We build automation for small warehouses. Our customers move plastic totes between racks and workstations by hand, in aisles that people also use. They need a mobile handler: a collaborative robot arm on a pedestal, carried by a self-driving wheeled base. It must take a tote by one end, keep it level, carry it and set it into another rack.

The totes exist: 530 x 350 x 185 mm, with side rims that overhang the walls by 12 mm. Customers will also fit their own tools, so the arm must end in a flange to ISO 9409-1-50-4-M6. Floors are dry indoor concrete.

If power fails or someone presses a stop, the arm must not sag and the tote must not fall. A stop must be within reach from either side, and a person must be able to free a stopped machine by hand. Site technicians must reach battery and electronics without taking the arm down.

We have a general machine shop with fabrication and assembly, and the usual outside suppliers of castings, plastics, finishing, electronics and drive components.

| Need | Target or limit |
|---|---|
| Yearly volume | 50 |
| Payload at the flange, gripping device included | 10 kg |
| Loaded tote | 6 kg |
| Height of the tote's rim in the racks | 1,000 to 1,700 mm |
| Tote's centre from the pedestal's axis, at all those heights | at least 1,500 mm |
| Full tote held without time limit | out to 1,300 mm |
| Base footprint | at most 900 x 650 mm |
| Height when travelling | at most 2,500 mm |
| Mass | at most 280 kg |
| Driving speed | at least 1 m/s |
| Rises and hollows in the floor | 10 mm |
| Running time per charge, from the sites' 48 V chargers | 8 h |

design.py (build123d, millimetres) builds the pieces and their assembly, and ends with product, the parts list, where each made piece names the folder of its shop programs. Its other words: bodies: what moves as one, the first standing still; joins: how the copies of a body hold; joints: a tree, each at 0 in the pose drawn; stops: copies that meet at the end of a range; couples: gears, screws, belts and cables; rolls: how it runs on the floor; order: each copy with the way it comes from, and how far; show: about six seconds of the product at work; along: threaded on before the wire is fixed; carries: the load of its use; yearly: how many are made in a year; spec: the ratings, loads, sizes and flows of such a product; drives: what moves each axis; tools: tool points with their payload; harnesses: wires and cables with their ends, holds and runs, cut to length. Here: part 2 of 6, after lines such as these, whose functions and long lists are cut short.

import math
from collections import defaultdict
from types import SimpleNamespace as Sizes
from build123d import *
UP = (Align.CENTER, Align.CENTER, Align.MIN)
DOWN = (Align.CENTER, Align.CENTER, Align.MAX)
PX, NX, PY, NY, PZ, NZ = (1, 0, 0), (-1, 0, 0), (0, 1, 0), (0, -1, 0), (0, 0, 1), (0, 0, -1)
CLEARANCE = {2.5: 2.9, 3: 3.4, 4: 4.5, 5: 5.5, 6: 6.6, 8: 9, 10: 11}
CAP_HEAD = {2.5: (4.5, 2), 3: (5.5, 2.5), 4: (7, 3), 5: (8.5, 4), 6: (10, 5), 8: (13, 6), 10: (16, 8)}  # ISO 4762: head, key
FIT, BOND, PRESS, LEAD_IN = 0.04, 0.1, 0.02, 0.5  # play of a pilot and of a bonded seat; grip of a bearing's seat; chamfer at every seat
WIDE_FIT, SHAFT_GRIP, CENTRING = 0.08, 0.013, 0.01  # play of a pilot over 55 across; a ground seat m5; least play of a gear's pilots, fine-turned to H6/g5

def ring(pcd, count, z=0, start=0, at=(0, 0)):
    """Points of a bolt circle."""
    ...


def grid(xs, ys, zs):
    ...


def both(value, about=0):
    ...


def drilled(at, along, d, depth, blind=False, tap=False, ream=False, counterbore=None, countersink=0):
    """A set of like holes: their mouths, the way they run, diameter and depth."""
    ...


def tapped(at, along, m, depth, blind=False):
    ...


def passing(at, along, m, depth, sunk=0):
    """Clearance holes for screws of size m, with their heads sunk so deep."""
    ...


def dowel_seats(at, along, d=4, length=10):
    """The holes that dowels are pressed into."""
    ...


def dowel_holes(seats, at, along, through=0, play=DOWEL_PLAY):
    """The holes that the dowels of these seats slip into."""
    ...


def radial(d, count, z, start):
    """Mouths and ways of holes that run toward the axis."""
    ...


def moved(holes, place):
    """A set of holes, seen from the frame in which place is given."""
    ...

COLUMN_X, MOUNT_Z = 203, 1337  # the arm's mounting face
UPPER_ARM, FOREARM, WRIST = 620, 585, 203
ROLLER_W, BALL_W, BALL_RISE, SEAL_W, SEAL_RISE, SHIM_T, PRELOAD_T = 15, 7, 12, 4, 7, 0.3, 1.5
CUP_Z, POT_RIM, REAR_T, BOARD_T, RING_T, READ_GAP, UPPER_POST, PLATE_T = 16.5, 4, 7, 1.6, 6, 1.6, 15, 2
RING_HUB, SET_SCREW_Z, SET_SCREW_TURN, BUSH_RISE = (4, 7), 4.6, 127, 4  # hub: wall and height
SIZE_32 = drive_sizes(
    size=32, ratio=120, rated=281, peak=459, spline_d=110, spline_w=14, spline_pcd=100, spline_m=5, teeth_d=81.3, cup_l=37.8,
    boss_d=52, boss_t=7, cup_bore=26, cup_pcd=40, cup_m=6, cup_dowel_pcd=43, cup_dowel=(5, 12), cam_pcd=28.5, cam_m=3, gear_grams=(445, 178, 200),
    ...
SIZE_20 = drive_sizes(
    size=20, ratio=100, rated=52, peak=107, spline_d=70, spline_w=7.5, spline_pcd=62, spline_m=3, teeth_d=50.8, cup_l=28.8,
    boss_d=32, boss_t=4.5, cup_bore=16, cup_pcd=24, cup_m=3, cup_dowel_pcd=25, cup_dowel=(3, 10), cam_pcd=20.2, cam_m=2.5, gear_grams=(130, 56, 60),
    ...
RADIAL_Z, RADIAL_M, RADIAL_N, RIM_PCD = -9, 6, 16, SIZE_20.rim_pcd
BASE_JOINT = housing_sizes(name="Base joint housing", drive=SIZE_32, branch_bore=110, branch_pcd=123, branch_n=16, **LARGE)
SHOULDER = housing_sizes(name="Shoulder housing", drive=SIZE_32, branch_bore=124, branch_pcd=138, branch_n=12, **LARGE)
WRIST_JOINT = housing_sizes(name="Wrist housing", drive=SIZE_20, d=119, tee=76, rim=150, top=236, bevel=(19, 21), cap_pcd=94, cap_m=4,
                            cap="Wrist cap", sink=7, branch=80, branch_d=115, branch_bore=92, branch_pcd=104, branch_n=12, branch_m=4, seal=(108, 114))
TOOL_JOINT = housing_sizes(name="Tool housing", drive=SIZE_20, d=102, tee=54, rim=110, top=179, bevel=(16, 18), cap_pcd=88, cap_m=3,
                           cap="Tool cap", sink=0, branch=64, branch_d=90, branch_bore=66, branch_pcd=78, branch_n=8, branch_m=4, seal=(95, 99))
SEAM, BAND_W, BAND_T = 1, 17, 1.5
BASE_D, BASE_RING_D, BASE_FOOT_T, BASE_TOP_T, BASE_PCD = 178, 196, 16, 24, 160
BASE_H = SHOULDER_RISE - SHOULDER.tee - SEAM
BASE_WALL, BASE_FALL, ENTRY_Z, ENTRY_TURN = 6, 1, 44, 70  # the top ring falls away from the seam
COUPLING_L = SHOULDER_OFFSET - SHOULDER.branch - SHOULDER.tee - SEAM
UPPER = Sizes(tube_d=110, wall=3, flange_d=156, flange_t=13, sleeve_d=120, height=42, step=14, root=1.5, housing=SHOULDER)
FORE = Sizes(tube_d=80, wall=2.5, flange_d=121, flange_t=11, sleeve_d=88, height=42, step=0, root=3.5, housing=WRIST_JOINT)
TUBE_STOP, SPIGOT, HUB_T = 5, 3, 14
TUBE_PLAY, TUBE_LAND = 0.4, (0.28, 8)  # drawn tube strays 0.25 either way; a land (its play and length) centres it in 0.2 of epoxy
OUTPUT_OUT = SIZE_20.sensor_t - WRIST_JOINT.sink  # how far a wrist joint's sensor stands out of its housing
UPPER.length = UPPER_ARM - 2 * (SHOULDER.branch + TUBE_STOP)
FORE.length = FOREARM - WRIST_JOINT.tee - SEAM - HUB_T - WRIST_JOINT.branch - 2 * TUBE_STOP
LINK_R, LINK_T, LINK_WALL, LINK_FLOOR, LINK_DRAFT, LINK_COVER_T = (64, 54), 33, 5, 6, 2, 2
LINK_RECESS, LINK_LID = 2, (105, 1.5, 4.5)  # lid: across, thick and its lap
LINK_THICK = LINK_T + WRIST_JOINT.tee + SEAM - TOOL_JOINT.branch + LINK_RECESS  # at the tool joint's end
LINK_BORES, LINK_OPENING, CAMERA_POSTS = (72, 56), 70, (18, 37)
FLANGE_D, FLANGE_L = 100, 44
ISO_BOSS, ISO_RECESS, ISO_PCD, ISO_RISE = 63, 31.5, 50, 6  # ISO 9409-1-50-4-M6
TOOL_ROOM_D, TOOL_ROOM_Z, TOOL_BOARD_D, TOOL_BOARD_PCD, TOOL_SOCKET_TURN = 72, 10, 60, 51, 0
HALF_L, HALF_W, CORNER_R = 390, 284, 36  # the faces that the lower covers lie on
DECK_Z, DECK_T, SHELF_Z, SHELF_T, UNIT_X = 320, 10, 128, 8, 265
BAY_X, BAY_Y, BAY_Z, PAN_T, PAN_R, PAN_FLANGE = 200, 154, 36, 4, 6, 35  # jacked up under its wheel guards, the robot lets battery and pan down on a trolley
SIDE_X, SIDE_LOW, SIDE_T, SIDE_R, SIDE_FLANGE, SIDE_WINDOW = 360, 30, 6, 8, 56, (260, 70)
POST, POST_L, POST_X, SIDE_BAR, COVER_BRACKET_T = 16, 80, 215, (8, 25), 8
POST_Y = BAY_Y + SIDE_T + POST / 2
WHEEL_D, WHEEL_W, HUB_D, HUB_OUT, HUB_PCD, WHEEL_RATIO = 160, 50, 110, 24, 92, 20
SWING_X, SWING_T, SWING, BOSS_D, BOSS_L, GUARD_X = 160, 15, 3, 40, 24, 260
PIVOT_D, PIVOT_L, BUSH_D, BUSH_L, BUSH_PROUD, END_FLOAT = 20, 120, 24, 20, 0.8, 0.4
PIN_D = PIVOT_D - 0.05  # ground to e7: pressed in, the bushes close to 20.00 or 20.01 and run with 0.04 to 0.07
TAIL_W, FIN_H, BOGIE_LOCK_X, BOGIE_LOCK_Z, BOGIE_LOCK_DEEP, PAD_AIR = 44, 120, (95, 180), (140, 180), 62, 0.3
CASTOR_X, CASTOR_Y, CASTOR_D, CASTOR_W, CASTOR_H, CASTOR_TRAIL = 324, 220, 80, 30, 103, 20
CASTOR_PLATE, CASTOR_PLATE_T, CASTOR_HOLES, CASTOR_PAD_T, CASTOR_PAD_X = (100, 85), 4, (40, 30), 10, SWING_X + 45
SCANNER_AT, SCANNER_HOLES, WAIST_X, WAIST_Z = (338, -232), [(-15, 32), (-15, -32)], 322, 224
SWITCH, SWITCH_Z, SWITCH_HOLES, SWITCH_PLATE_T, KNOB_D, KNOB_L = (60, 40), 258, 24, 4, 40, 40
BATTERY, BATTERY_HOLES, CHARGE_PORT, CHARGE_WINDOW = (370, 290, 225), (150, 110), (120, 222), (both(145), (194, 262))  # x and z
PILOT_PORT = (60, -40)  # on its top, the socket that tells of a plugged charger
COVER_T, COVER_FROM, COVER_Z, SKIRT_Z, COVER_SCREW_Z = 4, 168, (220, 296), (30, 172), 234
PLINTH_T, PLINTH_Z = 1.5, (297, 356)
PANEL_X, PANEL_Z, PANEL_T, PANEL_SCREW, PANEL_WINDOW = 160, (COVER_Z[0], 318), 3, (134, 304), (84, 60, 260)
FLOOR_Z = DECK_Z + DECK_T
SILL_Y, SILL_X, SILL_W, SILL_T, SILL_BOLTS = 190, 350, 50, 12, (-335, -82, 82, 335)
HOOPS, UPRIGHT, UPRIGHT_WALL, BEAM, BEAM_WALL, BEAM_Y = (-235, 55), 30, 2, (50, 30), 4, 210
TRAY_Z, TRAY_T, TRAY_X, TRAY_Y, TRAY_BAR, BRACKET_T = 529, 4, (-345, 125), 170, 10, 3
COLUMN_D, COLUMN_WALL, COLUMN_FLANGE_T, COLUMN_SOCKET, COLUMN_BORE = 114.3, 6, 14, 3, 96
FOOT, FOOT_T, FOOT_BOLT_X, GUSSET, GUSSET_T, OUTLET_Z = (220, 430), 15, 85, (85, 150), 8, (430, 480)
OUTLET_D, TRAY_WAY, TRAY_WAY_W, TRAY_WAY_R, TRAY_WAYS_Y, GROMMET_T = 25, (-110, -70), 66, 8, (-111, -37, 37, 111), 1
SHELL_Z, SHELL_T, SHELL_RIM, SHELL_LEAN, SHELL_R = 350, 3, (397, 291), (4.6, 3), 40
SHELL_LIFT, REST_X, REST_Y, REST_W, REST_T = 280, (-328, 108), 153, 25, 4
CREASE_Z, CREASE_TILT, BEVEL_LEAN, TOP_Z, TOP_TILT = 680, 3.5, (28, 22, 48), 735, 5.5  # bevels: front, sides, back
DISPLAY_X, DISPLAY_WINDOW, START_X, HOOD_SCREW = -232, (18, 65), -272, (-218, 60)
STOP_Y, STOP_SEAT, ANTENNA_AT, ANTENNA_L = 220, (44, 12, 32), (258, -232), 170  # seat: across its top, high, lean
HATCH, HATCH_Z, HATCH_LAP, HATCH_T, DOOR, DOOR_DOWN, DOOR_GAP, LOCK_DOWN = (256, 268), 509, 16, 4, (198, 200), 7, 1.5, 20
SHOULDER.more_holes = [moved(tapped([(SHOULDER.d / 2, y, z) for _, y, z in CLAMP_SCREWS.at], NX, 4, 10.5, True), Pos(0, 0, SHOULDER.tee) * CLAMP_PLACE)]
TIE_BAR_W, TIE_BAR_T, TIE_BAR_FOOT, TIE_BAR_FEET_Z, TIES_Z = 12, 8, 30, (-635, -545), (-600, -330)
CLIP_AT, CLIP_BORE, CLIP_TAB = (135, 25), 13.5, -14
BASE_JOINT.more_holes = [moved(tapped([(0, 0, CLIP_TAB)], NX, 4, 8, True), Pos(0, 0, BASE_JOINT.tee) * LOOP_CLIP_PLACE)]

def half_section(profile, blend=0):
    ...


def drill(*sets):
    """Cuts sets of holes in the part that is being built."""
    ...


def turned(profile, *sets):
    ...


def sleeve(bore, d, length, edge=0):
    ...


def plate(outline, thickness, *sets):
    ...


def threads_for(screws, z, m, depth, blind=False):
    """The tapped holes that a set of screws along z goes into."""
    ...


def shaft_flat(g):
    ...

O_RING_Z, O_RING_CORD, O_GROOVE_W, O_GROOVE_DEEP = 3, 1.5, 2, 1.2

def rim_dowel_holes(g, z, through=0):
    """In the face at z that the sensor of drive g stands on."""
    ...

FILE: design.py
def make_shaft_seal(g):
    d, lip = g.front_d + SEAL_RISE + 0.3, g.front_d - 0.6
    return turned([(lip, 0.5), (g.front_d + 2, 0.5), (g.front_d + 3, 2.8), (d - 2.7, 2.8), (d - 2.7, 0), (d, 0), (d, SEAL_W, LEAD_IN), (g.front_d + 1.5, SEAL_W), (lip, 1.3)])


def make_o_ring(g):
    with BuildPart() as part:
        Torus((g.roller_bore + O_RING_CORD) / 2 - O_GROOVE_DEEP, O_RING_CORD / 2)
    return part.part


def make_brake(g):
    """Counter plate, the room of the disc, armature and magnet body."""
    z, bore, room = g.brake_z, g.tail_d + 8, g.brake_d - 13
    return turned([(bore, z), (g.brake_d, z), (g.brake_d, z + 7.5), (g.brake_d - 1, z + 8), (g.brake_d, z + 8.5), (g.brake_d, z + g.brake_h), (bore, z + g.brake_h),
                   (bore, z + 5.3), (room, z + 5.3), (room, z + 2), (bore, z + 2)], g.brake_screws)


def make_brake_disc(g):
    z, hub = g.brake_z, g.tail_d + 6
    with BuildPart() as part:
        revolve(half_section([(g.tail_d, z + 1, 0.2), (hub, z + 1), (hub, z + 2.15), (g.brake_d - 15, z + 2.15), (g.brake_d - 15, z + 5.15), (hub, z + 5.15),
                              (hub, z + 11), (g.tail_d, z + 11)]), Axis.Z)
        with Locations((shaft_flat(g), 0, z + 3)):
            Box(1.2, 10, 8, align=(Align.MIN, Align.CENTER, Align.MIN))
    return part.part


def make_motor_ring(g):
    """Its magnetised face lies on z = 0 and looks at the board."""
    bore = g.tail_d + FIT
    return turned([(bore, -RING_T, 0.3), (bore + 4, -RING_T), (bore + 4, -2.5), (g.board.ring, -2.5), (g.board.ring, 0), (g.shaft_bore, 0), (g.shaft_bore, -2), (bore, -2)])


def output_ring_thread(g):
    return tapped(*radial(g.tube_d + 2 * RING_HUB[0], 1, SET_SCREW_Z, 0), 3, RING_HUB[0] + 0.5)


def make_output_ring(g):
    """A set screw on the tube's flat holds it, so that it comes off for the board to be changed."""
    bore, hub = g.tube_d, g.tube_d + 2 * RING_HUB[0]
    return turned([(bore, 0, 0.3), (g.board.ring, 0), (g.board.ring, 2.5), (hub, 2.5), (hub, RING_HUB[1]), (bore, RING_HUB[1])], output_ring_thread(g))


def make_strain_gauge():
    with BuildPart() as part:
        Box(5, 3.5, 0.4, align=UP)
    return part.part


# ---------------------------------------------------------------- base, couplings, tubes, wrist link, tool flange

SOCKET = SIZE_32.sensor_t - SEAM  # depth of the bore that takes a large joint's sensor


def socket(top):
    """Part of a profile: the mouth, the sensor's bore and the shoulder under its rim."""
    return [(SIZE_32.sensor_d, top, 0.8), (SIZE_32.sensor_d, top - SOCKET), (SIZE_32.window[1], top - SOCKET)]


BASE_BORE, BASE_MOUTH, BASE_INNER_T, BASE_LEDGE, BASE_SPOT = SIZE_32.window[1], 140, 25, BASE_H - SOCKET - 7, (139, 2)
BASE_ROOF = BASE_LEDGE - BASE_SPOT[1]
BASE_ROOM = [(BASE_SPOT[0], BASE_ROOF), (BASE_D - 2 * BASE_WALL, BASE_ROOF, 5), (BASE_D - 2 * BASE_WALL, BASE_INNER_T, 4), (BASE_MOUTH, BASE_INNER_T)]
BASE_WAIST = [(BASE_D, BASE_FOOT_T, 2), (BASE_D, BASE_H - BASE_TOP_T, 2)]
BASE_PROFILE = [(BASE_MOUTH, 0, 1), (BASE_RING_D, 0, 1), (BASE_RING_D, BASE_FOOT_T - 0.5, LEAD_IN), *BASE_WAIST, (BASE_RING_D, BASE_H - BASE_TOP_T + 0.5, LEAD_IN),
                (BASE_RING_D, BASE_H - BASE_FALL, 1), (BASE_JOINT.d - 2, BASE_H), *socket(BASE_H), (BASE_BORE, BASE_LEDGE), (BASE_SPOT[0], BASE_LEDGE), *BASE_ROOM]
BASE_THREADS = tapped(ring(BASE_PCD, 4, 0, 45), PZ, 8, 18, True)
BASE_PINS = drilled(ring(BASE_PCD, 2), PZ, 8.02, 11, blind=True, ream=True)
BASE_CLAMP = passing(ring(SIZE_32.rim_pcd, 8, BASE_LEDGE, 22.5), PZ, SIZE_32.roller_m, BASE_H - SOCKET - BASE_LEDGE)
BASE_DOWELS = rim_dowel_holes(SIZE_32, BASE_H - SOCKET)
BASE_ENTRY = tapped(*radial(BASE_D, 1, ENTRY_Z, ENTRY_TURN), 25, BASE_WALL + 2)
GLAND_PLACE = Location(Plane(BASE_ENTRY.at[0], z_dir=-Vector(BASE_ENTRY.along[0])))


def make_base_foot():
    return turned(BASE_PROFILE, BASE_THREADS, BASE_PINS, BASE_CLAMP, BASE_DOWELS, BASE_ENTRY)


COUPLING_FLOOR, COUPLING_SEAT, BAND_SEAT = 8, COUPLING_L - SOCKET, SHOULDER.d - 2 * BAND_T
COUPLING_RADIAL = drilled(*radial(BAND_SEAT, RADIAL_N, COUPLING_L + SEAM + RADIAL_Z, 180 / RADIAL_N), CLEARANCE[RADIAL_M],
                          (SHOULDER.d - SIZE_32.sensor_d) / 2, countersink=14.2)
COUPLING_DOWELS = rim_dowel_holes(SIZE_32, COUPLING_SEAT)


def branch_dowel_hole(h, through=0):
    """In the face z = 0 of a piece that stands on the branch of housing h."""
    return dowel_holes(h.branch_dowel, [(0, h.branch_pcd / 2, 0)], PZ, through)


def heads_are_sunk(h):
    return h.branch_pcd + CAP_HEAD[h.branch_m][0] > SIZE_32.window[1]


def coupling_screws(h):
    top = COUPLING_SEAT if heads_are_sunk(h) else COUPLING_FLOOR
    return passing(ring(h.branch_pcd, h.branch_n, top, 180 / h.branch_n), NZ, h.branch_m, top, top - COUPLING_FLOOR)


def coupling_dowel(h):
    return branch_dowel_hole(h, 0 if heads_are_sunk(h) else COUPLING_FLOOR)


def coupling_profile(h):
    """Bolted on the branch of housing h; it takes the output of a large joint."""
    pilot, floor = h.branch_bore - WIDE_FIT, COUPLING_SEAT - 5 if heads_are_sunk(h) else COUPLING_FLOOR
    return [(pilot - 8, -SPIGOT, 1), (pilot, -SPIGOT, LEAD_IN), (pilot, 0), (h.branch_d + 2, 0, LEAD_IN), (SHOULDER.d, COUPLING_L - BAND_W - 3),
            (SHOULDER.d, COUPLING_L - BAND_W), (BAND_SEAT, COUPLING_L - BAND_W), (BAND_SEAT, COUPLING_L, 0.3), *socket(COUPLING_L),
            (SIZE_32.window[1], floor), (pilot - 8, floor, 1)]


def make_coupling(h):
    return turned(coupling_profile(h), coupling_screws(h), coupling_dowel(h), COUPLING_DOWELS, COUPLING_RADIAL)


def make_joint_band():
    return sleeve(BAND_SEAT, SHOULDER.d, BAND_W)


def collar_profile(t):
    pilot, bore, seat, land = t.housing.branch_bore - WIDE_FIT, t.tube_d - 2 * t.wall, t.tube_d + TUBE_PLAY, t.tube_d + TUBE_LAND[0]
    nose = [(t.sleeve_d, t.height - t.step, 1), (t.sleeve_d - 4, t.height - t.step), (t.sleeve_d - 4, t.height, 1)] if t.step else [(t.sleeve_d, t.height, 1.5)]
    return [(pilot - 6, -SPIGOT), (pilot, -SPIGOT, LEAD_IN), (pilot, 0), (t.flange_d, 0, 1), (t.flange_d, t.flange_t, 1.5), (t.sleeve_d, t.flange_t, t.root),
            *nose, (seat, t.height, 0.8),
            (seat, TUBE_STOP + TUBE_LAND[1] + 1), (land, TUBE_STOP + TUBE_LAND[1]), (land, TUBE_STOP - 0.4), (bore, TUBE_STOP - 0.4), (bore, 2)]


def collar_screws(t):
    h = t.housing
    return passing(ring(h.branch_pcd, h.branch_n, t.flange_t, 180 / h.branch_n), NZ, h.branch_m, t.flange_t, t.flange_t - 4.5)


def make_upper_arm_collar():
    return turned(collar_profile(UPPER), collar_screws(UPPER), branch_dowel_hole(UPPER.housing))


def make_forearm_collar():
    return turned(collar_profile(FORE), collar_screws(FORE), branch_dowel_hole(FORE.housing))


def make_upper_arm_tube():
    return sleeve(UPPER.tube_d - 2 * UPPER.wall, UPPER.tube_d, UPPER.length)


def make_forearm_tube():
    return sleeve(FORE.tube_d - 2 * FORE.wall, FORE.tube_d, FORE.length)


HUB_PROFILE = [(WRIST_JOINT.branch_bore, 0, LEAD_IN), (WRIST_JOINT.d, 0, LEAD_IN), (WRIST_JOINT.d, HUB_T, LEAD_IN), (SIZE_20.sensor_d, HUB_T, LEAD_IN),
               (SIZE_20.sensor_d, HUB_T + SEAM - OUTPUT_OUT), (73, HUB_T + SEAM - OUTPUT_OUT), (73, 7.5), (WRIST_JOINT.branch_bore, 7.5)]
HUB_SCREWS = passing(ring(RIM_PCD, 8, 7.5, 22.5), PZ, 4, 4.5)
HUB_THREADS = tapped(ring(WRIST_JOINT.branch_pcd, WRIST_JOINT.branch_n, 0, 15), PZ, 4, HUB_T)
HUB_DOWEL = dowel_seats([(0, -WRIST_JOINT.branch_pcd / 2, 0)], PZ)
HUB_DOWEL_HOLES = rim_dowel_holes(SIZE_20, HUB_T + SEAM - OUTPUT_OUT, HUB_SCREWS.depth)


def make_forearm_hub():
    return turned(HUB_PROFILE, HUB_SCREWS, HUB_THREADS, HUB_DOWEL, HUB_DOWEL_HOLES)


# The wrist link lies along +x from the fifth axis; its open side, under the cover, is on z = 0.
LINK_SEAT = LINK_T + SEAM - OUTPUT_OUT
LINK_FLOORS = (LINK_T - LINK_FLOOR, LINK_THICK - LINK_FLOOR)  # where the screws' heads bear
LINK_RAMP, LINK_LEAN = (70, 150), math.asin((LINK_R[0] - LINK_R[1]) / WRIST)
LINK_SCREWS = [passing(ring(RIM_PCD, 8, LINK_FLOORS[0], 22.5), PZ, 4, LINK_SEAT - LINK_FLOORS[0]),
               passing(ring(TOOL_JOINT.branch_pcd, 8, LINK_FLOORS[1], 22.5, (WRIST, 0)), PZ, 4, LINK_THICK - LINK_RECESS - LINK_FLOORS[1])]
LINK_DOWELS = [rim_dowel_holes(SIZE_20, LINK_SEAT, LINK_FLOOR - 1),
               dowel_holes(TOOL_JOINT.branch_dowel, [(WRIST, -TOOL_JOINT.branch_pcd / 2, LINK_THICK - LINK_RECESS)], NZ, LINK_FLOOR - 1)]
LINK_PILOT = TOOL_JOINT.branch_bore - WIDE_FIT
LINK_FLANK = Rot(0, 0, 90 - math.degrees(LINK_LEAN)) * Pos(LINK_R[0], -CLIP_AT[0]) * Rot(0, -LINK_DRAFT, 0) * Pos(0, 0, CLIP_AT[1]) * Location(Plane.XZ)  # x outward
CLIP_SCREW = passing([(2, 0, CLIP_TAB)], NX, 4, 2)
CLIP_THREAD = moved(tapped([(0, 0, CLIP_TAB)], NX, 4, LINK_WALL), LINK_FLANK)
LINK_BOSSES = [(-57, 0), (70, -53.5), (70, 53.5), (150, -49.5), (150, 49.5), (WRIST + 49, 0)]
LINK_THREADS = tapped([(x, y, 0) for x, y in LINK_BOSSES], PZ, 3, 8, True)
LINK_COVER_SCREWS = passing([(x, y, 0) for x, y in LINK_BOSSES], PZ, 3, LINK_COVER_T)
CAMERA_SCREWS = passing(grid([WRIST + CAMERA_POSTS[0]], both(CAMERA_POSTS[1]), [0]), PZ, 3, LINK_COVER_T)


def link_outline(grow=0):
    (r0, r1), s, c = (r + grow for r in LINK_R), math.sin(LINK_LEAN), math.cos(LINK_LEAN)
    with BuildSketch() as sketch:
        with BuildLine():
            big = ThreePointArc((r0 * s, r0 * c), (-r0, 0), (r0 * s, -r0 * c))
            small = ThreePointArc((WRIST + r1 * s, -r1 * c), (WRIST + r1, 0), (WRIST + r1 * s, r1 * c))
            Line(big @ 1, small @ 0)
            Line(small @ 1, big @ 0)
        make_face()
    return sketch.sketch


def link_body(grow, low, thin, thick):
    slope = math.tan(math.radians(LINK_DRAFT))
    with BuildPart() as body:
        loft([Pos(0, 0, z) * link_outline(grow - slope * z) for z in (low, 60)], ruled=True)
        with BuildSketch(Plane.XZ):
            Polygon((-80, thin), (LINK_RAMP[0], thin), (LINK_RAMP[1], thick), (WRIST + 80, thick), (WRIST + 80, 70), (-80, 70), align=None)
        extrude(amount=80, both=True, mode=Mode.SUBTRACT)
    return body.part


def link_room(stock):
    with BuildPart() as room:
        add(link_body(-LINK_WALL, -stock - 1, LINK_FLOORS[0] - 1, LINK_FLOORS[1] - 1))
        for x, y in LINK_BOSSES:
            with Locations((x, y, -10)):
                Cone(3.2, 4.4, 60, align=UP, mode=Mode.SUBTRACT)
    return room.part


LINK_SPOT_FACES = [drilled([(x, y, z - 1) for x, y, z in h.at], PZ, h.d, h.depth + 1, counterbore=(8, 1)) for h in LINK_SCREWS]


def make_wrist_link():
    with BuildPart() as part:
        add(link_body(0, 0, LINK_T, LINK_THICK))
        add(link_room(0), mode=Mode.SUBTRACT)
        with Locations((0, 0, LINK_SEAT)):
            Cylinder(SIZE_20.sensor_d / 2, 10, align=UP, mode=Mode.SUBTRACT)
        with Locations((WRIST, 0, LINK_THICK - LINK_RECESS)):
            Cylinder(TOOL_JOINT.branch_d / 2 + 1, 10, align=UP, mode=Mode.SUBTRACT)
            Cylinder(LINK_PILOT / 2, LINK_RECESS, align=UP)
        for x, d in zip((0, WRIST), LINK_BORES):
            with Locations((x, 0, 0)):
                Cylinder(d / 2, 60, align=UP, mode=Mode.SUBTRACT)
        drill(*LINK_SPOT_FACES, LINK_THREADS, *LINK_DOWELS, CLIP_THREAD)
    return part.part


def link_cover_outline():
    with BuildSketch() as sketch:
        add(link_outline())
        Circle(LINK_LID[0] / 2 - LINK_LID[2], mode=Mode.SUBTRACT)
        with Locations((WRIST, 0)):
            Circle(LINK_OPENING / 2, mode=Mode.SUBTRACT)
    return sketch.sketch


def make_link_cover():
    return plate(link_cover_outline(), LINK_COVER_T, LINK_COVER_SCREWS, CAMERA_SCREWS)


def make_link_lid():
    """Bonded behind the cover, it is the floor of the round recess over the fifth axis."""
    with BuildPart() as part:
        Cylinder(LINK_LID[0] / 2, LINK_LID[1], align=UP)
    return part.part


# The tool face is z = 0.
FLANGE_SEAT = FLANGE_L + SEAM - SIZE_20.sensor_t
FLANGE_PROFILE = [(0, ISO_RISE), (ISO_RECESS, ISO_RISE), (ISO_RECESS, 0, LEAD_IN), (ISO_BOSS, 0, LEAD_IN), (ISO_BOSS, ISO_RISE), (FLANGE_D, ISO_RISE, 2), (FLANGE_D, FLANGE_L, LEAD_IN),
                  (SIZE_20.sensor_d, FLANGE_L, LEAD_IN), (SIZE_20.sensor_d, FLANGE_SEAT), (TOOL_ROOM_D, FLANGE_SEAT), (TOOL_ROOM_D, TOOL_ROOM_Z), (0, TOOL_ROOM_Z)]
FLANGE_SCREWS = passing(ring(RIM_PCD, 8, ISO_RISE, 22.5), PZ, 4, FLANGE_SEAT - ISO_RISE, FLANGE_SEAT - ISO_RISE - 17)
FLANGE_THREADS = tapped(ring(ISO_PCD, 4, 0, 45), PZ, 6, TOOL_ROOM_Z)
FLANGE_PIN = drilled(ring(ISO_PCD, 1, 0, 90), PZ, 6, 7, blind=True, ream=True)
FLANGE_DOWELS = rim_dowel_holes(SIZE_20, FLANGE_SEAT)
FLANGE_POSTS = tapped(ring(TOOL_BOARD_PCD, 2, TOOL_ROOM_Z), NZ, 3, 7, True)
FLANGE_SOCKET = tapped(*radial(FLANGE_D, 1, (TOOL_ROOM_Z + FLANGE_SEAT) / 2, TOOL_SOCKET_TURN), 12, 15)


def make_tool_flange():
    return turned(FLANGE_PROFILE, FLANGE_SCREWS, FLANGE_THREADS, FLANGE_PIN, FLANGE_DOWELS, FLANGE_POSTS, FLANGE_SOCKET)


def make_tool_board():
    with BuildPart() as part:
        Cylinder(TOOL_BOARD_D / 2, BOARD_T, align=UP)
        drill(drilled(ring(TOOL_BOARD_PCD, 2), PZ, 3.2, BOARD_T))
    return part.part


# ---------------------------------------------------------------- flat, bent and sawn stock

def rounded(points, radius=0):
    with BuildSketch() as sketch:
        with BuildLine():
            Polyline(*points, close=True)
        make_face()
        if radius:
            fillet(sketch.vertices(), radius)
    return sketch.sketch


def oblong(xs, ys, radius=0):
    return rounded([(xs[0], ys[0]), (xs[1], ys[0]), (xs[1], ys[1]), (xs[0], ys[1])], radius)


def mirrored(half):
    return [*half, *((-x, y) for x, y in reversed(half))]


def pierced(rim, *openings):
    with BuildSketch() as sketch:
        add(rim)
        for opening in openings:
            add(opening, mode=Mode.SUBTRACT)
    return sketch.sketch


def flat(outline, t, cut=(), drill=()):
    """A plate: its outline, the holes that are cut with it and those that are drilled afterwards."""
    return Sizes(outline=outline, t=t, cut=cut, drill=drill)


def strip(corners, width, t, r, cut=(), drill=()):
    """A bent strip: the corners (x, z) of its middle line, its width along y and its inside radius."""
    return Sizes(corners=corners, width=width, t=t, r=r, cut=cut, drill=drill)


def make_plate(p):
    return plate(p.outline, p.t, *p.cut, *p.drill)


def make_strip(s):
    corners = [Vector(p) for p in s.corners]
    normals = [(b - a).normalized().rotate(Axis.Z, 90) for a, b in zip(corners, corners[1:])]
    mitres = [(a + b) / (1 + a.dot(b)) * (s.t / 2) for a, b in zip([normals[0], *normals], [*normals, normals[-1]])]
    left, right = ([p + side * m for p, m in zip(corners, mitres)] for side in (1, -1))
    with BuildPart() as part:
        with BuildSketch(Plane.XZ) as section:
            add(rounded([*right, *reversed(left)]))
            for k in range(1, len(corners) - 1):
                inner, outer = (left, right) if normals[k - 1].cross(normals[k]).Z > 0 else (right, left)
                fillet(section.vertices().sort_by_distance(inner[k])[0], s.r)
                fillet(section.vertices().sort_by_distance(outer[k])[0], s.r + s.t)
        extrude(amount=s.width / 2, both=True)
        drill(*s.cut, *s.drill)
    return part.part


def box_tube(w, h, wall, length, *holes, mitre=0):
    """Sawn from tube or, without a wall, from bar."""
    return Sizes(w=w, h=h, wall=wall, length=length, holes=holes, mitre=mitre)


def make_box_tube(b):
    with BuildPart() as part:
        with BuildSketch():
            add(oblong(both(b.w / 2), both(b.h / 2), b.wall))
            if b.wall:
                Rectangle(b.w - 2 * b.wall, b.h - 2 * b.wall, mode=Mode.SUBTRACT)
        extrude(amount=b.length + b.w)
        split(bisect_by=Plane(Pos(0, 0, b.length) * Rot(0, -b.mitre, 0)), keep=Keep.BOTTOM)
        drill(*b.holes)
    return part.part


def tan(degrees):
    return math.tan(math.radians(degrees))


def cos(degrees):
    return math.cos(math.radians(degrees))


# ---------------------------------------------------------------- bought units in cases: all

MOUTHS = {"XT30": (10.6, 5.6), "XT60": (16, 8.6), "XT90": (22, 11), "RJ45": (14, 13.5), "SMA": (8.4, 8.4), "Mini-Fit 2x5": (22.4, 10.4), "Micro-Fit 2x1": (4.4, 7.4),
          "Micro-Fit 2x2": (7.4, 7.4), "Micro-Fit 2x3": (10.4, 7.4), "Micro-Fit 2x4": (13.4, 7.4)}
PAIR, QUAD, OCTET, SOCKET_RISE, ROW_PITCH = "Micro-Fit 2x1", "Micro-Fit 2x2", "Micro-Fit 2x4", 3, 22


def cased(name, size, at, m, out, turn=0, second=(), **sockets):
    """A case on two flanges, with a row of sockets on the face that looks toward out, and a second row beside it."""
    screws = passing(grid(both(size[0] / 2 - 12), both(size[1] / 2 + 8), [2]), NZ, m, 2)
    middle = Vector(out[0] * size[0] / 2, 0, size[2] * (1 + out[2]) / 2) + Vector(out) * SOCKET_RISE
    rows = ((middle, sockets), (middle + Vector(PX if out == PZ else PZ) * ROW_PITCH, dict(second)))
    mouths = {key: (kind, Plane(centre + (0, min(30, (size[1] - 6) / len(row)) * (k - (len(row) - 1) / 2), 0), PY, out))
              for centre, row in rows for k, (key, kind) in enumerate(row.items())}
    return Sizes(name=name, size=size, at=at, place=Pos(at) * Rot(0, 0, turn), m=m, out=out, screws=screws, sockets=mouths)


ARM_CONTROLLER = cased("Arm controller", (300, 270, 130), (-180, 0), 5, PX, stop=OCTET, bus=QUAD, arm="XT30", power="XT60", net="RJ45", second={"release": QUAD})
COMPUTER = cased("Computer", (150, 170, 60), (-235, 62), 4, PX, router="RJ45", rear="RJ45", display=QUAD, camera="RJ45", wheels="RJ45", arm="RJ45",
                 front="RJ45", power=PAIR)
ROUTER = cased("Router", (90, 80, 36), (-237, -105), 4, PX, antenna="SMA", safety="RJ45", power=PAIR, net="RJ45")
SAFETY_CONTROLLER = cased("Safety controller", (100, 150, 90), (34, -70), 4, NX, net="RJ45", near=QUAD, front=OCTET, rear=OCTET, coils=QUAD, arm=OCTET,
                          start=PAIR, far=QUAD, power=PAIR, second={"release": QUAD, "wheels": QUAD, "speeds": OCTET, "charger": QUAD})
CONVERTER = cased("Converter", (110, 110, 60), (30, 95), 4, NX, router=PAIR, safety=PAIR, camera=PAIR, computer=PAIR, power="XT30", compressor=PAIR, fans=QUAD)
WHEEL_DRIVE = cased("Wheel drive", (110, 160, 45), (-UNIT_X, 0), 5, PZ, near="Mini-Fit 2x5", power="XT60", bus="RJ45", far="Mini-Fit 2x5",
                    second={"near lock": QUAD, "release": PAIR, "stop": QUAD, "speeds": OCTET, "far lock": QUAD})
POWER_UNIT = cased("Power unit", (110, 160, 70), (UNIT_X, 0), 5, PZ, coils=QUAD, wheels="XT60", battery="XT90", arm="XT60", converter="XT30")
BRAKE_RELEASE = cased("Brake release", (56, 140, 90), (-20, -248), 4, PX, 90, wheels=PAIR, arm=QUAD, safety=QUAD)  # on the deck, behind the hatch
ON_TRAY = (COMPUTER, ROUTER, SAFETY_CONTROLLER, CONVERTER)
COMPRESSOR_AT, COMPRESSOR_FEET, BUFFER = (COLUMN_X, 160), grid(both(55), both(35), [0]), (20, 20)


def feet(unit, t):
    return threads_for(moved(unit.screws, unit.place), t, unit.m, t)


def make_cased_unit(unit):
    length, width, height = unit.size
    with BuildPart() as part:
        Box(length, width, height, align=UP)
        fillet(part.edges().filter_by(Axis.X).group_by(Axis.Z)[-1], 3)
        Box(length, width + 32, 2, align=UP)
        with Locations((0, 0, height)):  # cooling ribs
            with GridLocations(length / 2 + 4, 14, 2, int(width / 14) - 1):
                Box(length / 2 - 20, 7, 8, mode=Mode.SUBTRACT)
        for kind, mouth in unit.sockets.values():
            with Locations(mouth):
                Box(*(side + 2 for side in MOUTHS[kind]), SOCKET_RISE + 4, align=DOWN)
                Box(*MOUTHS[kind], SOCKET_RISE - 1, align=DOWN, mode=Mode.SUBTRACT)
        drill(unit.screws)
    return part.part


def make_brake_release():
    with BuildPart() as part:
        add(make_cased_unit(BRAKE_RELEASE))
        drill(drilled([(0, 0, BRAKE_RELEASE.size[2])], NZ, 6.1, 15))
    return part.part


def make_release_knob():
    with BuildPart() as part:
        revolve(half_section([(0, -14.9), (6, -14.9), (6, 0.1), (22, 0.1), (22, 18, 1.5), (0, 18)]), Axis.Z)
        with Locations(*grid(both(11), [0], [18])):  # the grip
            Box(15, 22, 12, align=DOWN, mode=Mode.SUBTRACT)
    return part.part


COMPRESSOR_SCREWS = passing([(x, y, 4) for x, y, _ in COMPRESSOR_FEET], NZ, 6, 4)


def make_compressor():
    with BuildPart() as part:
        extrude(oblong(both(65), both(45), 8), 4)
        Box(70, 40, 20, align=UP)
        with Locations((0, 0, 42)):
            Cylinder(27, 140, rotation=(0, 90, 0))
        with Locations((-45, 0, 42)):
            Box(46, 46, 62, align=UP)
        with Locations((26, 0, 92)):  # receiver
            Cylinder(25, 88, rotation=(0, 90, 0))
        drill(COMPRESSOR_SCREWS)
    return part.part


def make_buffer():
    d, high = BUFFER
    return turned([(0, -12), (6, -12), (6, 0), (d, 0), (d, high), (6, high), (6, high - 7), (0, high - 7)])


BATTERY_THREADS = tapped(grid(both(BATTERY_HOLES[0]), both(BATTERY_HOLES[1]), [0]), PZ, 8, 14)


def make_battery():
    with BuildPart() as part:
        Box(*BATTERY, align=UP)
        fillet(part.edges(), 6)
        with Locations(*grid(both(120), [0], [BATTERY[2]])):  # grips
            Box(36, 120, 40, mode=Mode.SUBTRACT)
        with Locations(*grid(CHARGE_PORT[:1], both(BATTERY[1] / 2), [CHARGE_PORT[1] - BAY_Z - PAN_T])):  # the two charge ports
            Box(13.4, 4, 13.7, mode=Mode.SUBTRACT)
        with Locations((*PILOT_PORT, BATTERY[2])):
            Box(*MOUTHS[QUAD], 4, mode=Mode.SUBTRACT)
        drill(BATTERY_THREADS)
    return part.part


SCANNER_THREADS = tapped([(x, y, 0) for x, y in SCANNER_HOLES], PZ, 5, 10)


def make_scanner():
    with BuildPart() as part:
        extrude(oblong(both(45), both(45), 28), 42)
        extrude(oblong(both(22), both(22), 4), 1, mode=Mode.SUBTRACT)
        revolve(half_section([(0, 42), (68, 42), (80, 74), (84, 74), (84, 80, 2), (0, 80)]), Axis.Z)
        drill(SCANNER_THREADS)
    return part.part

# The main switch lies behind its plate, z outward.
SWITCH_SCREWS = passing(grid(both(SWITCH_HOLES), both(SWITCH_HOLES), [SWITCH_PLATE_T]), NZ, 4, SWITCH_PLATE_T)
SWITCH_THREADS = threads_for(SWITCH_SCREWS, 0, 4, 9)


def make_main_switch():
    with BuildPart() as part:
        extrude(oblong(both(SWITCH[0] / 2), both(SWITCH[0] / 2), 3), SWITCH[1], dir=NZ)
        Cylinder(5.05, 20, align=DOWN, mode=Mode.SUBTRACT)
        drill(SWITCH_THREADS)
    return part.part


def make_switch_knob():
    with BuildPart() as part:
        revolve(half_section([(0, -19.9), (10, -19.9), (10, 0.1), (KNOB_D, 0.1), (KNOB_D, KNOB_L, 2), (0, KNOB_L)]), Axis.Z)
        with Locations(*grid(both(KNOB_D / 2), [0], [KNOB_L])):  # the grip
            Box(KNOB_D - 10, KNOB_D, 18, align=DOWN, mode=Mode.SUBTRACT)
        drill(drilled([(5, 0, KNOB_L - 7)], NX, 7, 10))  # for a padlock
    return part.part


# ---------------------------------------------------------------- chassis and running gear: all

AXLE_Z, SIDE_TOP = WHEEL_D / 2, DECK_Z - SIDE_T - SIDE_R
BOSS_Y, GUARD_Y = BAY_Y + SIDE_T + BOSS_L, HALF_W - SIDE_T  # a swing arm's hub turns between these faces
SWING_Y, SWING_HUB_L = BOSS_Y + 10, GUARD_Y - BOSS_Y - END_FLOAT - 2 * BUSH_PROUD
SIDE_EDGE = [(BAY_X, SIDE_LOW), (BAY_X, SHELF_Z + SHELF_T), (WAIST_X, SHELF_Z + SHELF_T)]  # a side plate's corners below the scanners' slit
SIDE_THREADS = tapped(grid(SILL_BOLTS, [DECK_Z], [SILL_Y - BAY_Y]), NY, 6, SIDE_T)
REAMER_WAYS = drilled(grid(both(SWING_X), [AXLE_Z], [0]), PZ, PIVOT_D + 2, SIDE_T)  # behind the pivot bosses
BOGIE_LOCK_THREADS = tapped(grid((BOGIE_LOCK_X[0] + 12, BOGIE_LOCK_X[1] - 12), both(10), [0]), PZ, 6, 14)


def bogie_lock_screws(*ends):
    return passing([(end * x, sum(BOGIE_LOCK_Z) / 2 + y, 0) for end in ends for x, y, _ in BOGIE_LOCK_THREADS.at], PZ, 6, SIDE_T)


def side_plate_outline(top):
    half = [*SIDE_EDGE, (WAIST_X, WAIST_Z), (SIDE_X, WAIST_Z), (SIDE_X, top)]
    windows = [oblong(both(SIDE_WINDOW[1] / 2, x), (165, 255), 15) for x in both(SIDE_WINDOW[0])]
    return pierced(rounded(mirrored(half)), *windows, oblong(*CHARGE_WINDOW, 15))


def make_side_plate():
    with BuildPart() as part:
        extrude(side_plate_outline(SIDE_TOP), SIDE_T, dir=PZ)
        with BuildSketch(Plane.YZ):
            with Locations((SIDE_TOP, SIDE_T + SIDE_R)):
                Circle(SIDE_R + SIDE_T)
                Circle(SIDE_R, mode=Mode.SUBTRACT)
                Rectangle(20, 20, align=(Align.MIN, Align.MAX), mode=Mode.INTERSECT)
            add(oblong((DECK_Z - SIDE_T, DECK_Z), (SIDE_T + SIDE_R, SIDE_FLANGE)))
        extrude(amount=SIDE_X, both=True)
        drill(SIDE_THREADS, REAMER_WAYS, bogie_lock_screws(1, -1))  # one plate serves both sides
    return part.part


PAN_SCREWS = passing(grid(both(BAY_X + PAN_FLANGE - 13), (-120, 0, 120), [SHELF_Z - PAN_T]), PZ, 8, PAN_T)
PAN = strip(mirrored([(-BAY_X - PAN_FLANGE, SHELF_Z - PAN_T / 2), (PAN_T / 2 - BAY_X, SHELF_Z - PAN_T / 2), (PAN_T / 2 - BAY_X, BAY_Z + PAN_T / 2)]),
            2 * BAY_Y - 3, PAN_T, PAN_R, [passing([(x, y, BAY_Z) for x, y, _ in BATTERY_THREADS.at], PZ, 8, PAN_T), PAN_SCREWS])
CASTOR_SCREWS = passing(grid(both(CASTOR_HOLES[0]), both(CASTOR_HOLES[1]), [-CASTOR_PLATE_T]), PZ, 8, CASTOR_PLATE_T)
COVER_SPOTS = [((POST_X, -HALF_W), PY), ((HALF_L, -POST_Y), NX), ((HALF_L, POST_Y), NX), ((POST_X, HALF_W), NY)]


def cover_threads(z, ends=(1,)):
    return tapped([(end * x, end * y, z) for end in ends for (x, y), _ in COVER_SPOTS], [(end * u, end * v, 0) for end in ends for _, (u, v, _) in COVER_SPOTS], 4, 9, True)


def shelf_outline():
    with BuildSketch() as sketch:
        add(oblong((BAY_X, HALF_L), both(HALF_W)))
        fillet(sketch.vertices().group_by(Axis.X)[-1], CORNER_R + 1)
    return sketch.sketch


SHELF = flat(shelf_outline(), SHELF_T, drill=[passing([(SCANNER_AT[0] + x, SCANNER_AT[1] + y, 0) for x, y in SCANNER_HOLES], PZ, 5, SHELF_T),
              tapped([(x, y, 0) for x, y, _ in PAN_SCREWS.at if x > 0], PZ, 8, SHELF_T), feet(POWER_UNIT, SHELF_T), cover_threads(SHELF_T / 2)])
BLOCK = SHELF_Z - CASTOR_H
CASTOR_BLOCK = box_tube(BLOCK, BLOCK, 0, CASTOR_PLATE[1], tapped(grid([0], [-BLOCK / 2], both(CASTOR_HOLES[1], CASTOR_PLATE[1] / 2)), PY, 8, 14, True))
COVER_POST = box_tube(POST, POST, 0, POST_L, tapped([(0, 0, 0)], PZ, 4, 9, True))
COVER_BRACKET = flat(rounded([(BAY_Y + SIDE_T, 260), (HALF_W - 18, WAIST_Z), (HALF_W, WAIST_Z), (HALF_W, DECK_Z), (BAY_Y + SIDE_FLANGE + 4, DECK_Z),
                              (BAY_Y + SIDE_FLANGE + 4, SIDE_TOP - 2), (BAY_Y + SIDE_T, SIDE_TOP - 2)]), COVER_BRACKET_T,
                     drill=[tapped([(HALF_W, COVER_SCREW_Z, COVER_BRACKET_T / 2)], NX, 4, 9, True)])
SIDE_RAIL = box_tube(*SIDE_BAR, 0, 2 * POST_X - COVER_BRACKET_T,
                     tapped(grid([SIDE_BAR[0] / 2], [0], both(PANEL_SCREW[0], POST_X - COVER_BRACKET_T / 2)), NX, 4, SIDE_BAR[0]))
SWITCH_PLATE = flat(pierced(oblong(both(BAY_Y), both(SWITCH_Z - WAIST_Z)), Circle(KNOB_D / 2 + 1)), SWITCH_PLATE_T, [SWITCH_SCREWS])
# Guard and bosses are reamed in line after welding. The front pin is the swing arm's pivot, the rear one its stop.
WHEEL_GUARD = flat(rounded(mirrored([(BAY_X, SIDE_LOW), (GUARD_X, SHELF_Z - 20), (GUARD_X, SHELF_Z), (BAY_X, SHELF_Z), (BAY_X, SKIRT_Z[1])])), SIDE_T,
                   drill=[drilled(grid(both(SWING_X), [AXLE_Z], [SIDE_T]), NZ, PIVOT_D, SIDE_T, ream=True)])
BOSS_HOLES = [drilled([(0, 0, BOSS_L)], NZ, PIVOT_D, BOSS_L, ream=True), tapped(*radial(BOSS_D, 1, BOSS_L / 2, 90), 6, (BOSS_D - PIVOT_D) / 2 + 1)]
BUSH_SEAT = drilled([(0, 0, 0)], PZ, BUSH_D, SWING_HUB_L, ream=True)


def make_pivot_boss():
    return turned([(0, 0), (BOSS_D, 0), (BOSS_D, BOSS_L), (0, BOSS_L)], *BOSS_HOLES)


def make_swing_hub():
    return sleeve(BUSH_D, BOSS_D, SWING_HUB_L)


def swing_arm_outline():
    """The wheel's axle is the origin; the castor's pad lies on the nose, the slot's ends stop the swing, and the lock grips the bare fin over it."""
    nose, seat, slot = CASTOR_D / 2 + CASTOR_TRAIL + 9 - CASTOR_X, CASTOR_H - AXLE_Z, PIVOT_D + 3
    edge = [(-SWING_X - 30, 32), (-75, 32), (-30, 56), (30, 56), (80, 20), (SWING_X - 45, 20), *((x, 38) for x in both(TAIL_W / 2, SWING_X))]
    fin = [(x, FIN_H) for x, _ in edge[:-3:-1]]
    rim = rounded([(nose, seat), (nose, -5), *((x, -y) for x, y in edge), *fin, *reversed(edge[:-1]), (5 - CASTOR_PAD_X, seat)])
    return pierced(rim, Circle(25), Pos(-SWING_X, 0) * Circle(BOSS_D / 2 + 0.1), Pos(SWING_X, 0) * SlotOverall(4 * SWING_X * tan(SWING) + PIVOT_D, slot, 90))


SWING_ARM = flat(swing_arm_outline(), SWING_T, drill=[passing(ring(HUB_PCD, 6), PZ, 6, SWING_T)])
CASTOR_PAD = flat(oblong((-CASTOR_PLATE[0] / 2, CASTOR_X - CASTOR_PAD_X), both(CASTOR_PLATE[1] / 2), 6), CASTOR_PAD_T,
                  drill=[threads_for(CASTOR_SCREWS, 0, 8, CASTOR_PAD_T)])


def make_pivot_bush():
    return sleeve(PIVOT_D + 0.05, BUSH_D + 0.05, BUSH_L, LEAD_IN)


PIN_PULLER = tapped([(0, 0, PIVOT_L)], NZ, 10, 18, True)


def pivot_pin_profile(d=PIN_D):
    return [(0, 0), (d, 0, 1), (d, PIVOT_L, LEAD_IN), (0, PIVOT_L)]


def make_pivot_pin():
    return turned(pivot_pin_profile(), PIN_PULLER)


def make_bogie_lock():
    """It stands on the side plate, z outward, and is drawn released."""
    fin, throat = SWING_Y - BAY_Y - SIDE_T, SWING_X - TAIL_W / 2 - 8
    with BuildPart() as part:
        extrude(oblong(BOGIE_LOCK_X, both((BOGIE_LOCK_Z[1] - BOGIE_LOCK_Z[0]) / 2), 4), BOGIE_LOCK_DEEP, dir=PZ)
        with Locations((throat, 0, fin)):
            Box(2 * TAIL_W, FIN_H, SWING_T + 6, align=(Align.MIN, Align.CENTER, Align.CENTER), mode=Mode.SUBTRACT)
        with Locations((SWING_X, 0, fin)):  # the two pads
            Cylinder(15, SWING_T + 6)
            Cylinder(15, SWING_T + 2 * PAD_AIR, mode=Mode.SUBTRACT)
        drill(BOGIE_LOCK_THREADS)
    return part.part


HUB_THREADS_IN = tapped(ring(HUB_PCD, 6), PZ, 6, 12)


def make_wheel_motor():
    return turned([(0, 0), (HUB_D, 0, 1), (HUB_D, HUB_OUT + 6), (HUB_D + 30, HUB_OUT + 6), (HUB_D + 30, HUB_OUT + 42), (0, HUB_OUT + 42)], HUB_THREADS_IN)


def make_drive_wheel():
    low, high = HUB_OUT, HUB_OUT + WHEEL_W
    return turned([(HUB_D + 0.2, low), (WHEEL_D, low, 5), (WHEEL_D, high, 5), (WHEEL_D - 36, high), (WHEEL_D - 40, high - 3), (0, high - 3),
                   (0, low + 42.1), (HUB_D + 30.2, low + 42.1), (HUB_D + 30.2, low + 5.9), (HUB_D + 0.2, low + 5.9)])


CASTOR_AXLE = Location((-CASTOR_TRAIL, 0, CASTOR_D / 2 - CASTOR_H), (90, 0, 0))


def make_castor_plate():
    with BuildPart() as part:
        extrude(oblong(*(both(side / 2) for side in CASTOR_PLATE), 7.5), CASTOR_PLATE_T, dir=NZ)
        revolve(half_section([(0, -18.7), (18, -18.7, 2), (18, -15.7), (12, -15.7), (12, -7.9), (58, -7.9), (46, -3), (0, -3)]), Axis.Z)  # race and king pin
        drill(CASTOR_SCREWS)
    return part.part


def make_castor_fork():
    x, z = CASTOR_AXLE.position.X, CASTOR_AXLE.position.Z
    with BuildPart() as part:
        extrude(Plane.XZ * rounded([(32, -13), (-32, -13), (x - 14, z - 13), (x + 8, z - 13), (32, -23)], 2), 24.5, both=True)
        with Locations((0, 0, -15.5)):
            Box(200, 44, 100, align=DOWN, mode=Mode.SUBTRACT)
        revolve(half_section([(0, -13), (64, -13), (58, -8), (0, -8)]), Axis.Z)
        Cylinder(6.1, 40, mode=Mode.SUBTRACT)
        with Locations(CASTOR_AXLE):
            Cylinder(5, 62)
    return part.part


def make_castor_wheel():
    half = [(10.2, 21.8), (22, 21.8), (22, 6), (CASTOR_D - 30, 6), (CASTOR_D - 20, CASTOR_W / 2), (CASTOR_D, CASTOR_W / 2, 4)]
    return turned([*((d, -z, *edge) for d, z, *edge in half), *reversed(half)])


SILL_SCREWS = passing(grid(SILL_BOLTS, [0], [SILL_T]), NZ, 6, SILL_T)
DECK_WAYS = [((-15, 85), both(130)), ((-290, -70), both(100))]
DECK = flat(pierced(oblong(both(HALF_L), both(HALF_W), CORNER_R + 1), *(oblong(*way, 15) for way in DECK_WAYS)), DECK_T,
            drill=[passing(grid(SILL_BOLTS, both(SILL_Y), [0]), PZ, 6, DECK_T), feet(ARM_CONTROLLER, DECK_T), feet(BRAKE_RELEASE, DECK_T),
                   cover_threads(DECK_T / 2, (1, -1))])


# ---------------------------------------------------------------- lower covers

def wrap(start, heights, t, screw_z, *more):
    """A strip round one end of the platform; its middle height is y = 0 and the platform's -y is its z."""
    x, y, level = HALF_L + t / 2, HALF_W + t / 2, screw_z - sum(heights) / 2
    screws = passing([(a - t * u, level, t * v - b) for (a, b), (u, v, _) in COVER_SPOTS], [(u, 0, -v) for _, (u, v, _) in COVER_SPOTS], 4, t)
    return strip([(start, -y), (x, -y), (x, y), (start, y)], heights[1] - heights[0], t, CORNER_R, [screws, *more])


END_COVER = wrap(COVER_FROM, COVER_Z, COVER_T, COVER_SCREW_Z)
SWITCH_COVER = wrap(COVER_FROM, COVER_Z, COVER_T, COVER_SCREW_Z, drilled([(HALF_L, SWITCH_Z - sum(COVER_Z) / 2, 0)], PX, KNOB_D + 16, COVER_T))
SKIRT = wrap(COVER_FROM, SKIRT_Z, COVER_T, SHELF_Z + SHELF_T / 2)
PLINTH = wrap(0.5, PLINTH_Z, PLINTH_T, DECK_Z + DECK_T / 2,
              passing(grid([PANEL_SCREW[0]], [PANEL_SCREW[1] - sum(PLINTH_Z) / 2], both(HALF_W + PLINTH_T)), [PZ, NZ], 4, PLINTH_T))
SIDE_PANEL = flat(pierced(oblong(both(PANEL_X), PANEL_Z, 6), oblong(both(PANEL_WINDOW[0] / 2), both(PANEL_WINDOW[1] / 2, PANEL_WINDOW[2]), 3)), PANEL_T,
                  [passing(grid(both(PANEL_SCREW[0]), [PANEL_SCREW[1]], [PANEL_T]), NZ, 4, PANEL_T)])


def make_charging_socket():
    """A flush socket under a flap, which snaps into the side panel."""
    w, h, _ = PANEL_WINDOW
    with BuildPart() as part:
        extrude(oblong(both(w / 2 + 1.5), both(h / 2 + 1.5), 4), 1)
        extrude(oblong(both(w / 2 - 0.2), both(h / 2 - 0.2), 3), 12, dir=NZ)
        barbs = mirrored([(w / 2 - 0.2, -PANEL_T - 5), (w / 2 + 0.5, -PANEL_T - 0.1)])
        extrude(Plane.XZ * rounded(barbs), 8, both=True)
        with Locations(*grid(both(w / 2 - 2.5), [0], [0])):
            Box(2, 24, 12, align=DOWN, mode=Mode.SUBTRACT)
    return part.part


# ---------------------------------------------------------------- frame and column

TOP = Pos(0, 0, TOP_Z) * Rot(0, TOP_TILT, 0)  # the sloping top of the shell
SILL_Z = FLOOR_Z + SILL_T
SHELL_SCREWS = passing(grid(HOOPS, both(HOOD_SCREW[1]), [0]), NZ, 4, SHELL_T)


def under_beam(x):
    return (TOP * Pos(x, 0, -SHELL_T - BEAM[1])).position


FOOT_SCREWS = passing(grid(both(FOOT_BOLT_X), both(SILL_Y), [FOOT_T]), NZ, 10, FOOT_T)
SILL = flat(oblong(both(SILL_X), both(SILL_W / 2), 5), SILL_T, drill=[SILL_SCREWS, tapped(grid(both(FOOT_BOLT_X, COLUMN_X), [0], [0]), PZ, 10, SILL_T)])
FRONT_UPRIGHT, REAR_UPRIGHT = (box_tube(UPRIGHT, UPRIGHT, UPRIGHT_WALL, under_beam(x).Z - SILL_Z, drilled([(UPRIGHT / 2, 0, 60)], NX, 4, UPRIGHT_WALL),
                                        mitre=-TOP_TILT) for x in HOOPS)
TOP_BEAM = box_tube(*BEAM, BEAM_WALL, 2 * BEAM_Y, tapped(grid([0], [BEAM[1] / 2], both(HOOD_SCREW[1], BEAM_Y)), NY, 4, BEAM_WALL))
TRAY_SCREWS = drilled(grid([under_beam(x).X for x in HOOPS], both(TRAY_Y - 25), [TRAY_T]), NZ, CLEARANCE[4], TRAY_T, countersink=9.2)
TRAY_RAIL = box_tube(TRAY_BAR, UPRIGHT, 0, 2 * SILL_Y - UPRIGHT, tapped(grid([0], [UPRIGHT / 2], both(TRAY_Y - 25, SILL_Y - UPRIGHT / 2)), NY, 4, 8, True))
REST_TOP, REST_REACH = SHELL_Z + SHELL_LIFT - TRAY_Z - TRAY_T - REST_T / 2, SHELL_RIM[1] - REST_Y + 2 * REST_T
SHELL_REST = strip([(-14, REST_T / 2), (24, REST_T / 2), (75, REST_TOP), (REST_REACH, REST_TOP), (REST_REACH, REST_TOP + 20)], REST_W, REST_T, REST_T,
                   [passing([(0, 0, REST_T)], NZ, 4, REST_T)])
TRAY = flat(pierced(oblong(TRAY_X, both(TRAY_Y), 8), *(oblong(TRAY_WAY, both(TRAY_WAY_W / 2, y), TRAY_WAY_R) for y in TRAY_WAYS_Y)), TRAY_T,
            drill=[TRAY_SCREWS, tapped(grid(REST_X, both(REST_Y), [TRAY_T]), NZ, 4, TRAY_T), *(feet(unit, TRAY_T) for unit in ON_TRAY)])

COLUMN_Z = SILL_Z + FOOT_T
COLUMN_L = MOUNT_Z - COLUMN_FLANGE_T + COLUMN_SOCKET - COLUMN_Z
COLUMN_FOOT = flat(pierced(oblong(both(FOOT[0] / 2), both(FOOT[1] / 2), 12), Circle(40)), FOOT_T,
                   drill=[FOOT_SCREWS, tapped([(x, COMPRESSOR_AT[1] + y, FOOT_T) for x, y, _ in COMPRESSOR_FEET], NZ, 6, FOOT_T)])
COLUMN_GUSSET = flat(rounded([(12, 0), (GUSSET[0], 0), (GUSSET[0], 12), (12, GUSSET[1]), (0, GUSSET[1]), (0, 12)]), GUSSET_T)
OUTLETS = drilled(grid([-COLUMN_D / 2], [0], [z - COLUMN_Z for z in OUTLET_Z]), PX, OUTLET_D, COLUMN_WALL + 3)
TIE_BAR_SCREWS = passing(grid([-COLUMN_D / 2], [0], [MOUNT_Z + z - COLUMN_Z for z in TIE_BAR_FEET_Z]), PX, 5, COLUMN_WALL + 1)
TIE_BAR = flat(oblong(both(TIE_BAR_W / 2), (TIE_BAR_FEET_Z[0], TIES_Z[1] + 40)) + [oblong(both(TIE_BAR_FOOT / 2), both(TIE_BAR_FOOT / 2, z)) for z in TIE_BAR_FEET_Z],
               TIE_BAR_T, drill=[tapped(grid([0], TIE_BAR_FEET_Z, [0]), PZ, 5, TIE_BAR_T)])
TIE_BAR_X = -math.sqrt((COLUMN_D / 2 - COLUMN_WALL) ** 2 - (TIE_BAR_FOOT / 2) ** 2)  # the edges of its feet lie on the bore


def make_column():
    bore = COLUMN_D - 2 * COLUMN_WALL
    return turned([(bore, 0), (COLUMN_D, 0), (COLUMN_D, COLUMN_L), (bore, COLUMN_L)], OUTLETS, TIE_BAR_SCREWS)


def make_column_grommet():
    bore, neck = OUTLET_D - 2 * GROMMET_T, COLUMN_WALL + 2
    return turned([(bore, -neck - 3), (OUTLET_D - 1, -neck - 3), (OUTLET_D + 2, -neck), (OUTLET_D, -neck), (OUTLET_D, 0), (OUTLET_D + 6, 0), (OUTLET_D + 6, 2), (bore, 2, 1.5)])


def make_tray_grommet():
    edge = lambda grow: oblong((TRAY_WAY[0] - grow, TRAY_WAY[1] + grow), both(TRAY_WAY_W / 2 + grow), TRAY_WAY_R + grow)
    with BuildPart() as part:
        for grow, z, height in ((1, -GROMMET_T, GROMMET_T), (0, 0, TRAY_T), (3, TRAY_T, GROMMET_T)):
            extrude(Plane.XY.offset(z) * pierced(edge(grow), edge(-GROMMET_T)), height, dir=PZ)
    return part.part


# The arm's mounting face is z = 0: four M8 bolts and two pins.
COLUMN_FLANGE_PROFILE = [(COLUMN_BORE, COLUMN_SOCKET - COLUMN_FLANGE_T), (COLUMN_D + 0.5, COLUMN_SOCKET - COLUMN_FLANGE_T), (COLUMN_D + 0.5, -COLUMN_FLANGE_T, 1),
                         (BASE_RING_D, -COLUMN_FLANGE_T, 2), (BASE_RING_D, 0, 1), (COLUMN_BORE + 8, 0), (COLUMN_BORE, -9)]
BASE_SCREWS = passing([(x, y, -COLUMN_FLANGE_T) for x, y, _ in BASE_THREADS.at], PZ, 8, COLUMN_FLANGE_T)
COLUMN_PINS = drilled(BASE_PINS.at, NZ, 7.97, COLUMN_FLANGE_T, ream=True)
CABLE_BRIDGE = flat(oblong(both(64), (6, 18), 3), 3, [passing(grid(both(57), [12], [3]), NZ, 4, 3)])
BRIDGE_THREADS = threads_for(CABLE_BRIDGE.cut[0], 0, 4, 6, True)


def make_column_flange():
    return turned(COLUMN_FLANGE_PROFILE, BASE_SCREWS, COLUMN_PINS, BRIDGE_THREADS)


# ---------------------------------------------------------------- shell, hood, cowl and what they carry

def slope(at, toward, lean, tilt=0):
    """A plane through a point that looks toward a compass angle and leans inward."""
    return Plane(Pos(at) * Rot(0, tilt, 0) * Rot(0, 0, toward) * Rot(0, 90 - lean, 0))


def facing(part, plane):
    return max(part.faces(), key=lambda face: face.normal_at().dot(plane.z_dir))


def frustum(sides, top, radius, wall):
    with BuildPart() as part:
        Box(2400, 2400, 600, align=UP)
        for plane in (top, *sides):
            split(bisect_by=plane.offset(-wall), keep=Keep.BOTTOM)
        ends = part.faces().sort_by(Axis.Z)
        fillet([e for e in part.edges() if e not in ends[0].edges() + ends[-1].edges()], radius - wall)
    return part.part


def bevelled(walls, bevels, top, radius, blends, wall):
    """A form with leaning walls, bevelled shoulders and a flat top; with wall, the room under its skin."""
    with BuildPart() as shoulders:
        add(frustum(bevels, top, radius, wall))
        fillet(facing(shoulders, top).edges(), blends[1] - wall)
    lower = frustum(walls, top.offset(20), radius, wall)
    with BuildPart() as part:
        add(lower)
        add(shoulders.part, mode=Mode.INTERSECT)
        crease = [e for e in part.edges() if (e @ 0.5).Z > 1 and all(s.shell().distance_to(e @ 0.5) < 0.01 for s in (lower, shoulders.part))]
        fillet(crease, blends[0] - wall)
    return part.part


SHELL_TOP, SHELL_WAY, PANEL_WAY_X = Pos(0, 0, -SHELL_Z) * TOP, BASE_RING_D + 4, -140
SHELL_SIDE = Pos(0, -SHELL_RIM[1], 0) * Rot(90 - SHELL_LEAN[1], 0, 0) * Pos(0, HATCH_Z - SHELL_Z, 0)  # the middle of the hatch, z outward
STOP_HOLES = drilled(grid([0], both(STOP_Y), [TOP_Z - SHELL_Z + STOP_SEAT[1]]), NZ, 22.25, SHELL_T)  # IEC 60947-5-1, 22 mm


SHELL_HOLES = [STOP_HOLES, moved(SHELL_SCREWS, SHELL_TOP), moved(drilled([(*ANTENNA_AT, 0)], NZ, 6.5, SHELL_T), SHELL_TOP),
               moved(drilled([(PANEL_WAY_X, 0, 0)], NZ, 25, SHELL_T), SHELL_TOP)]
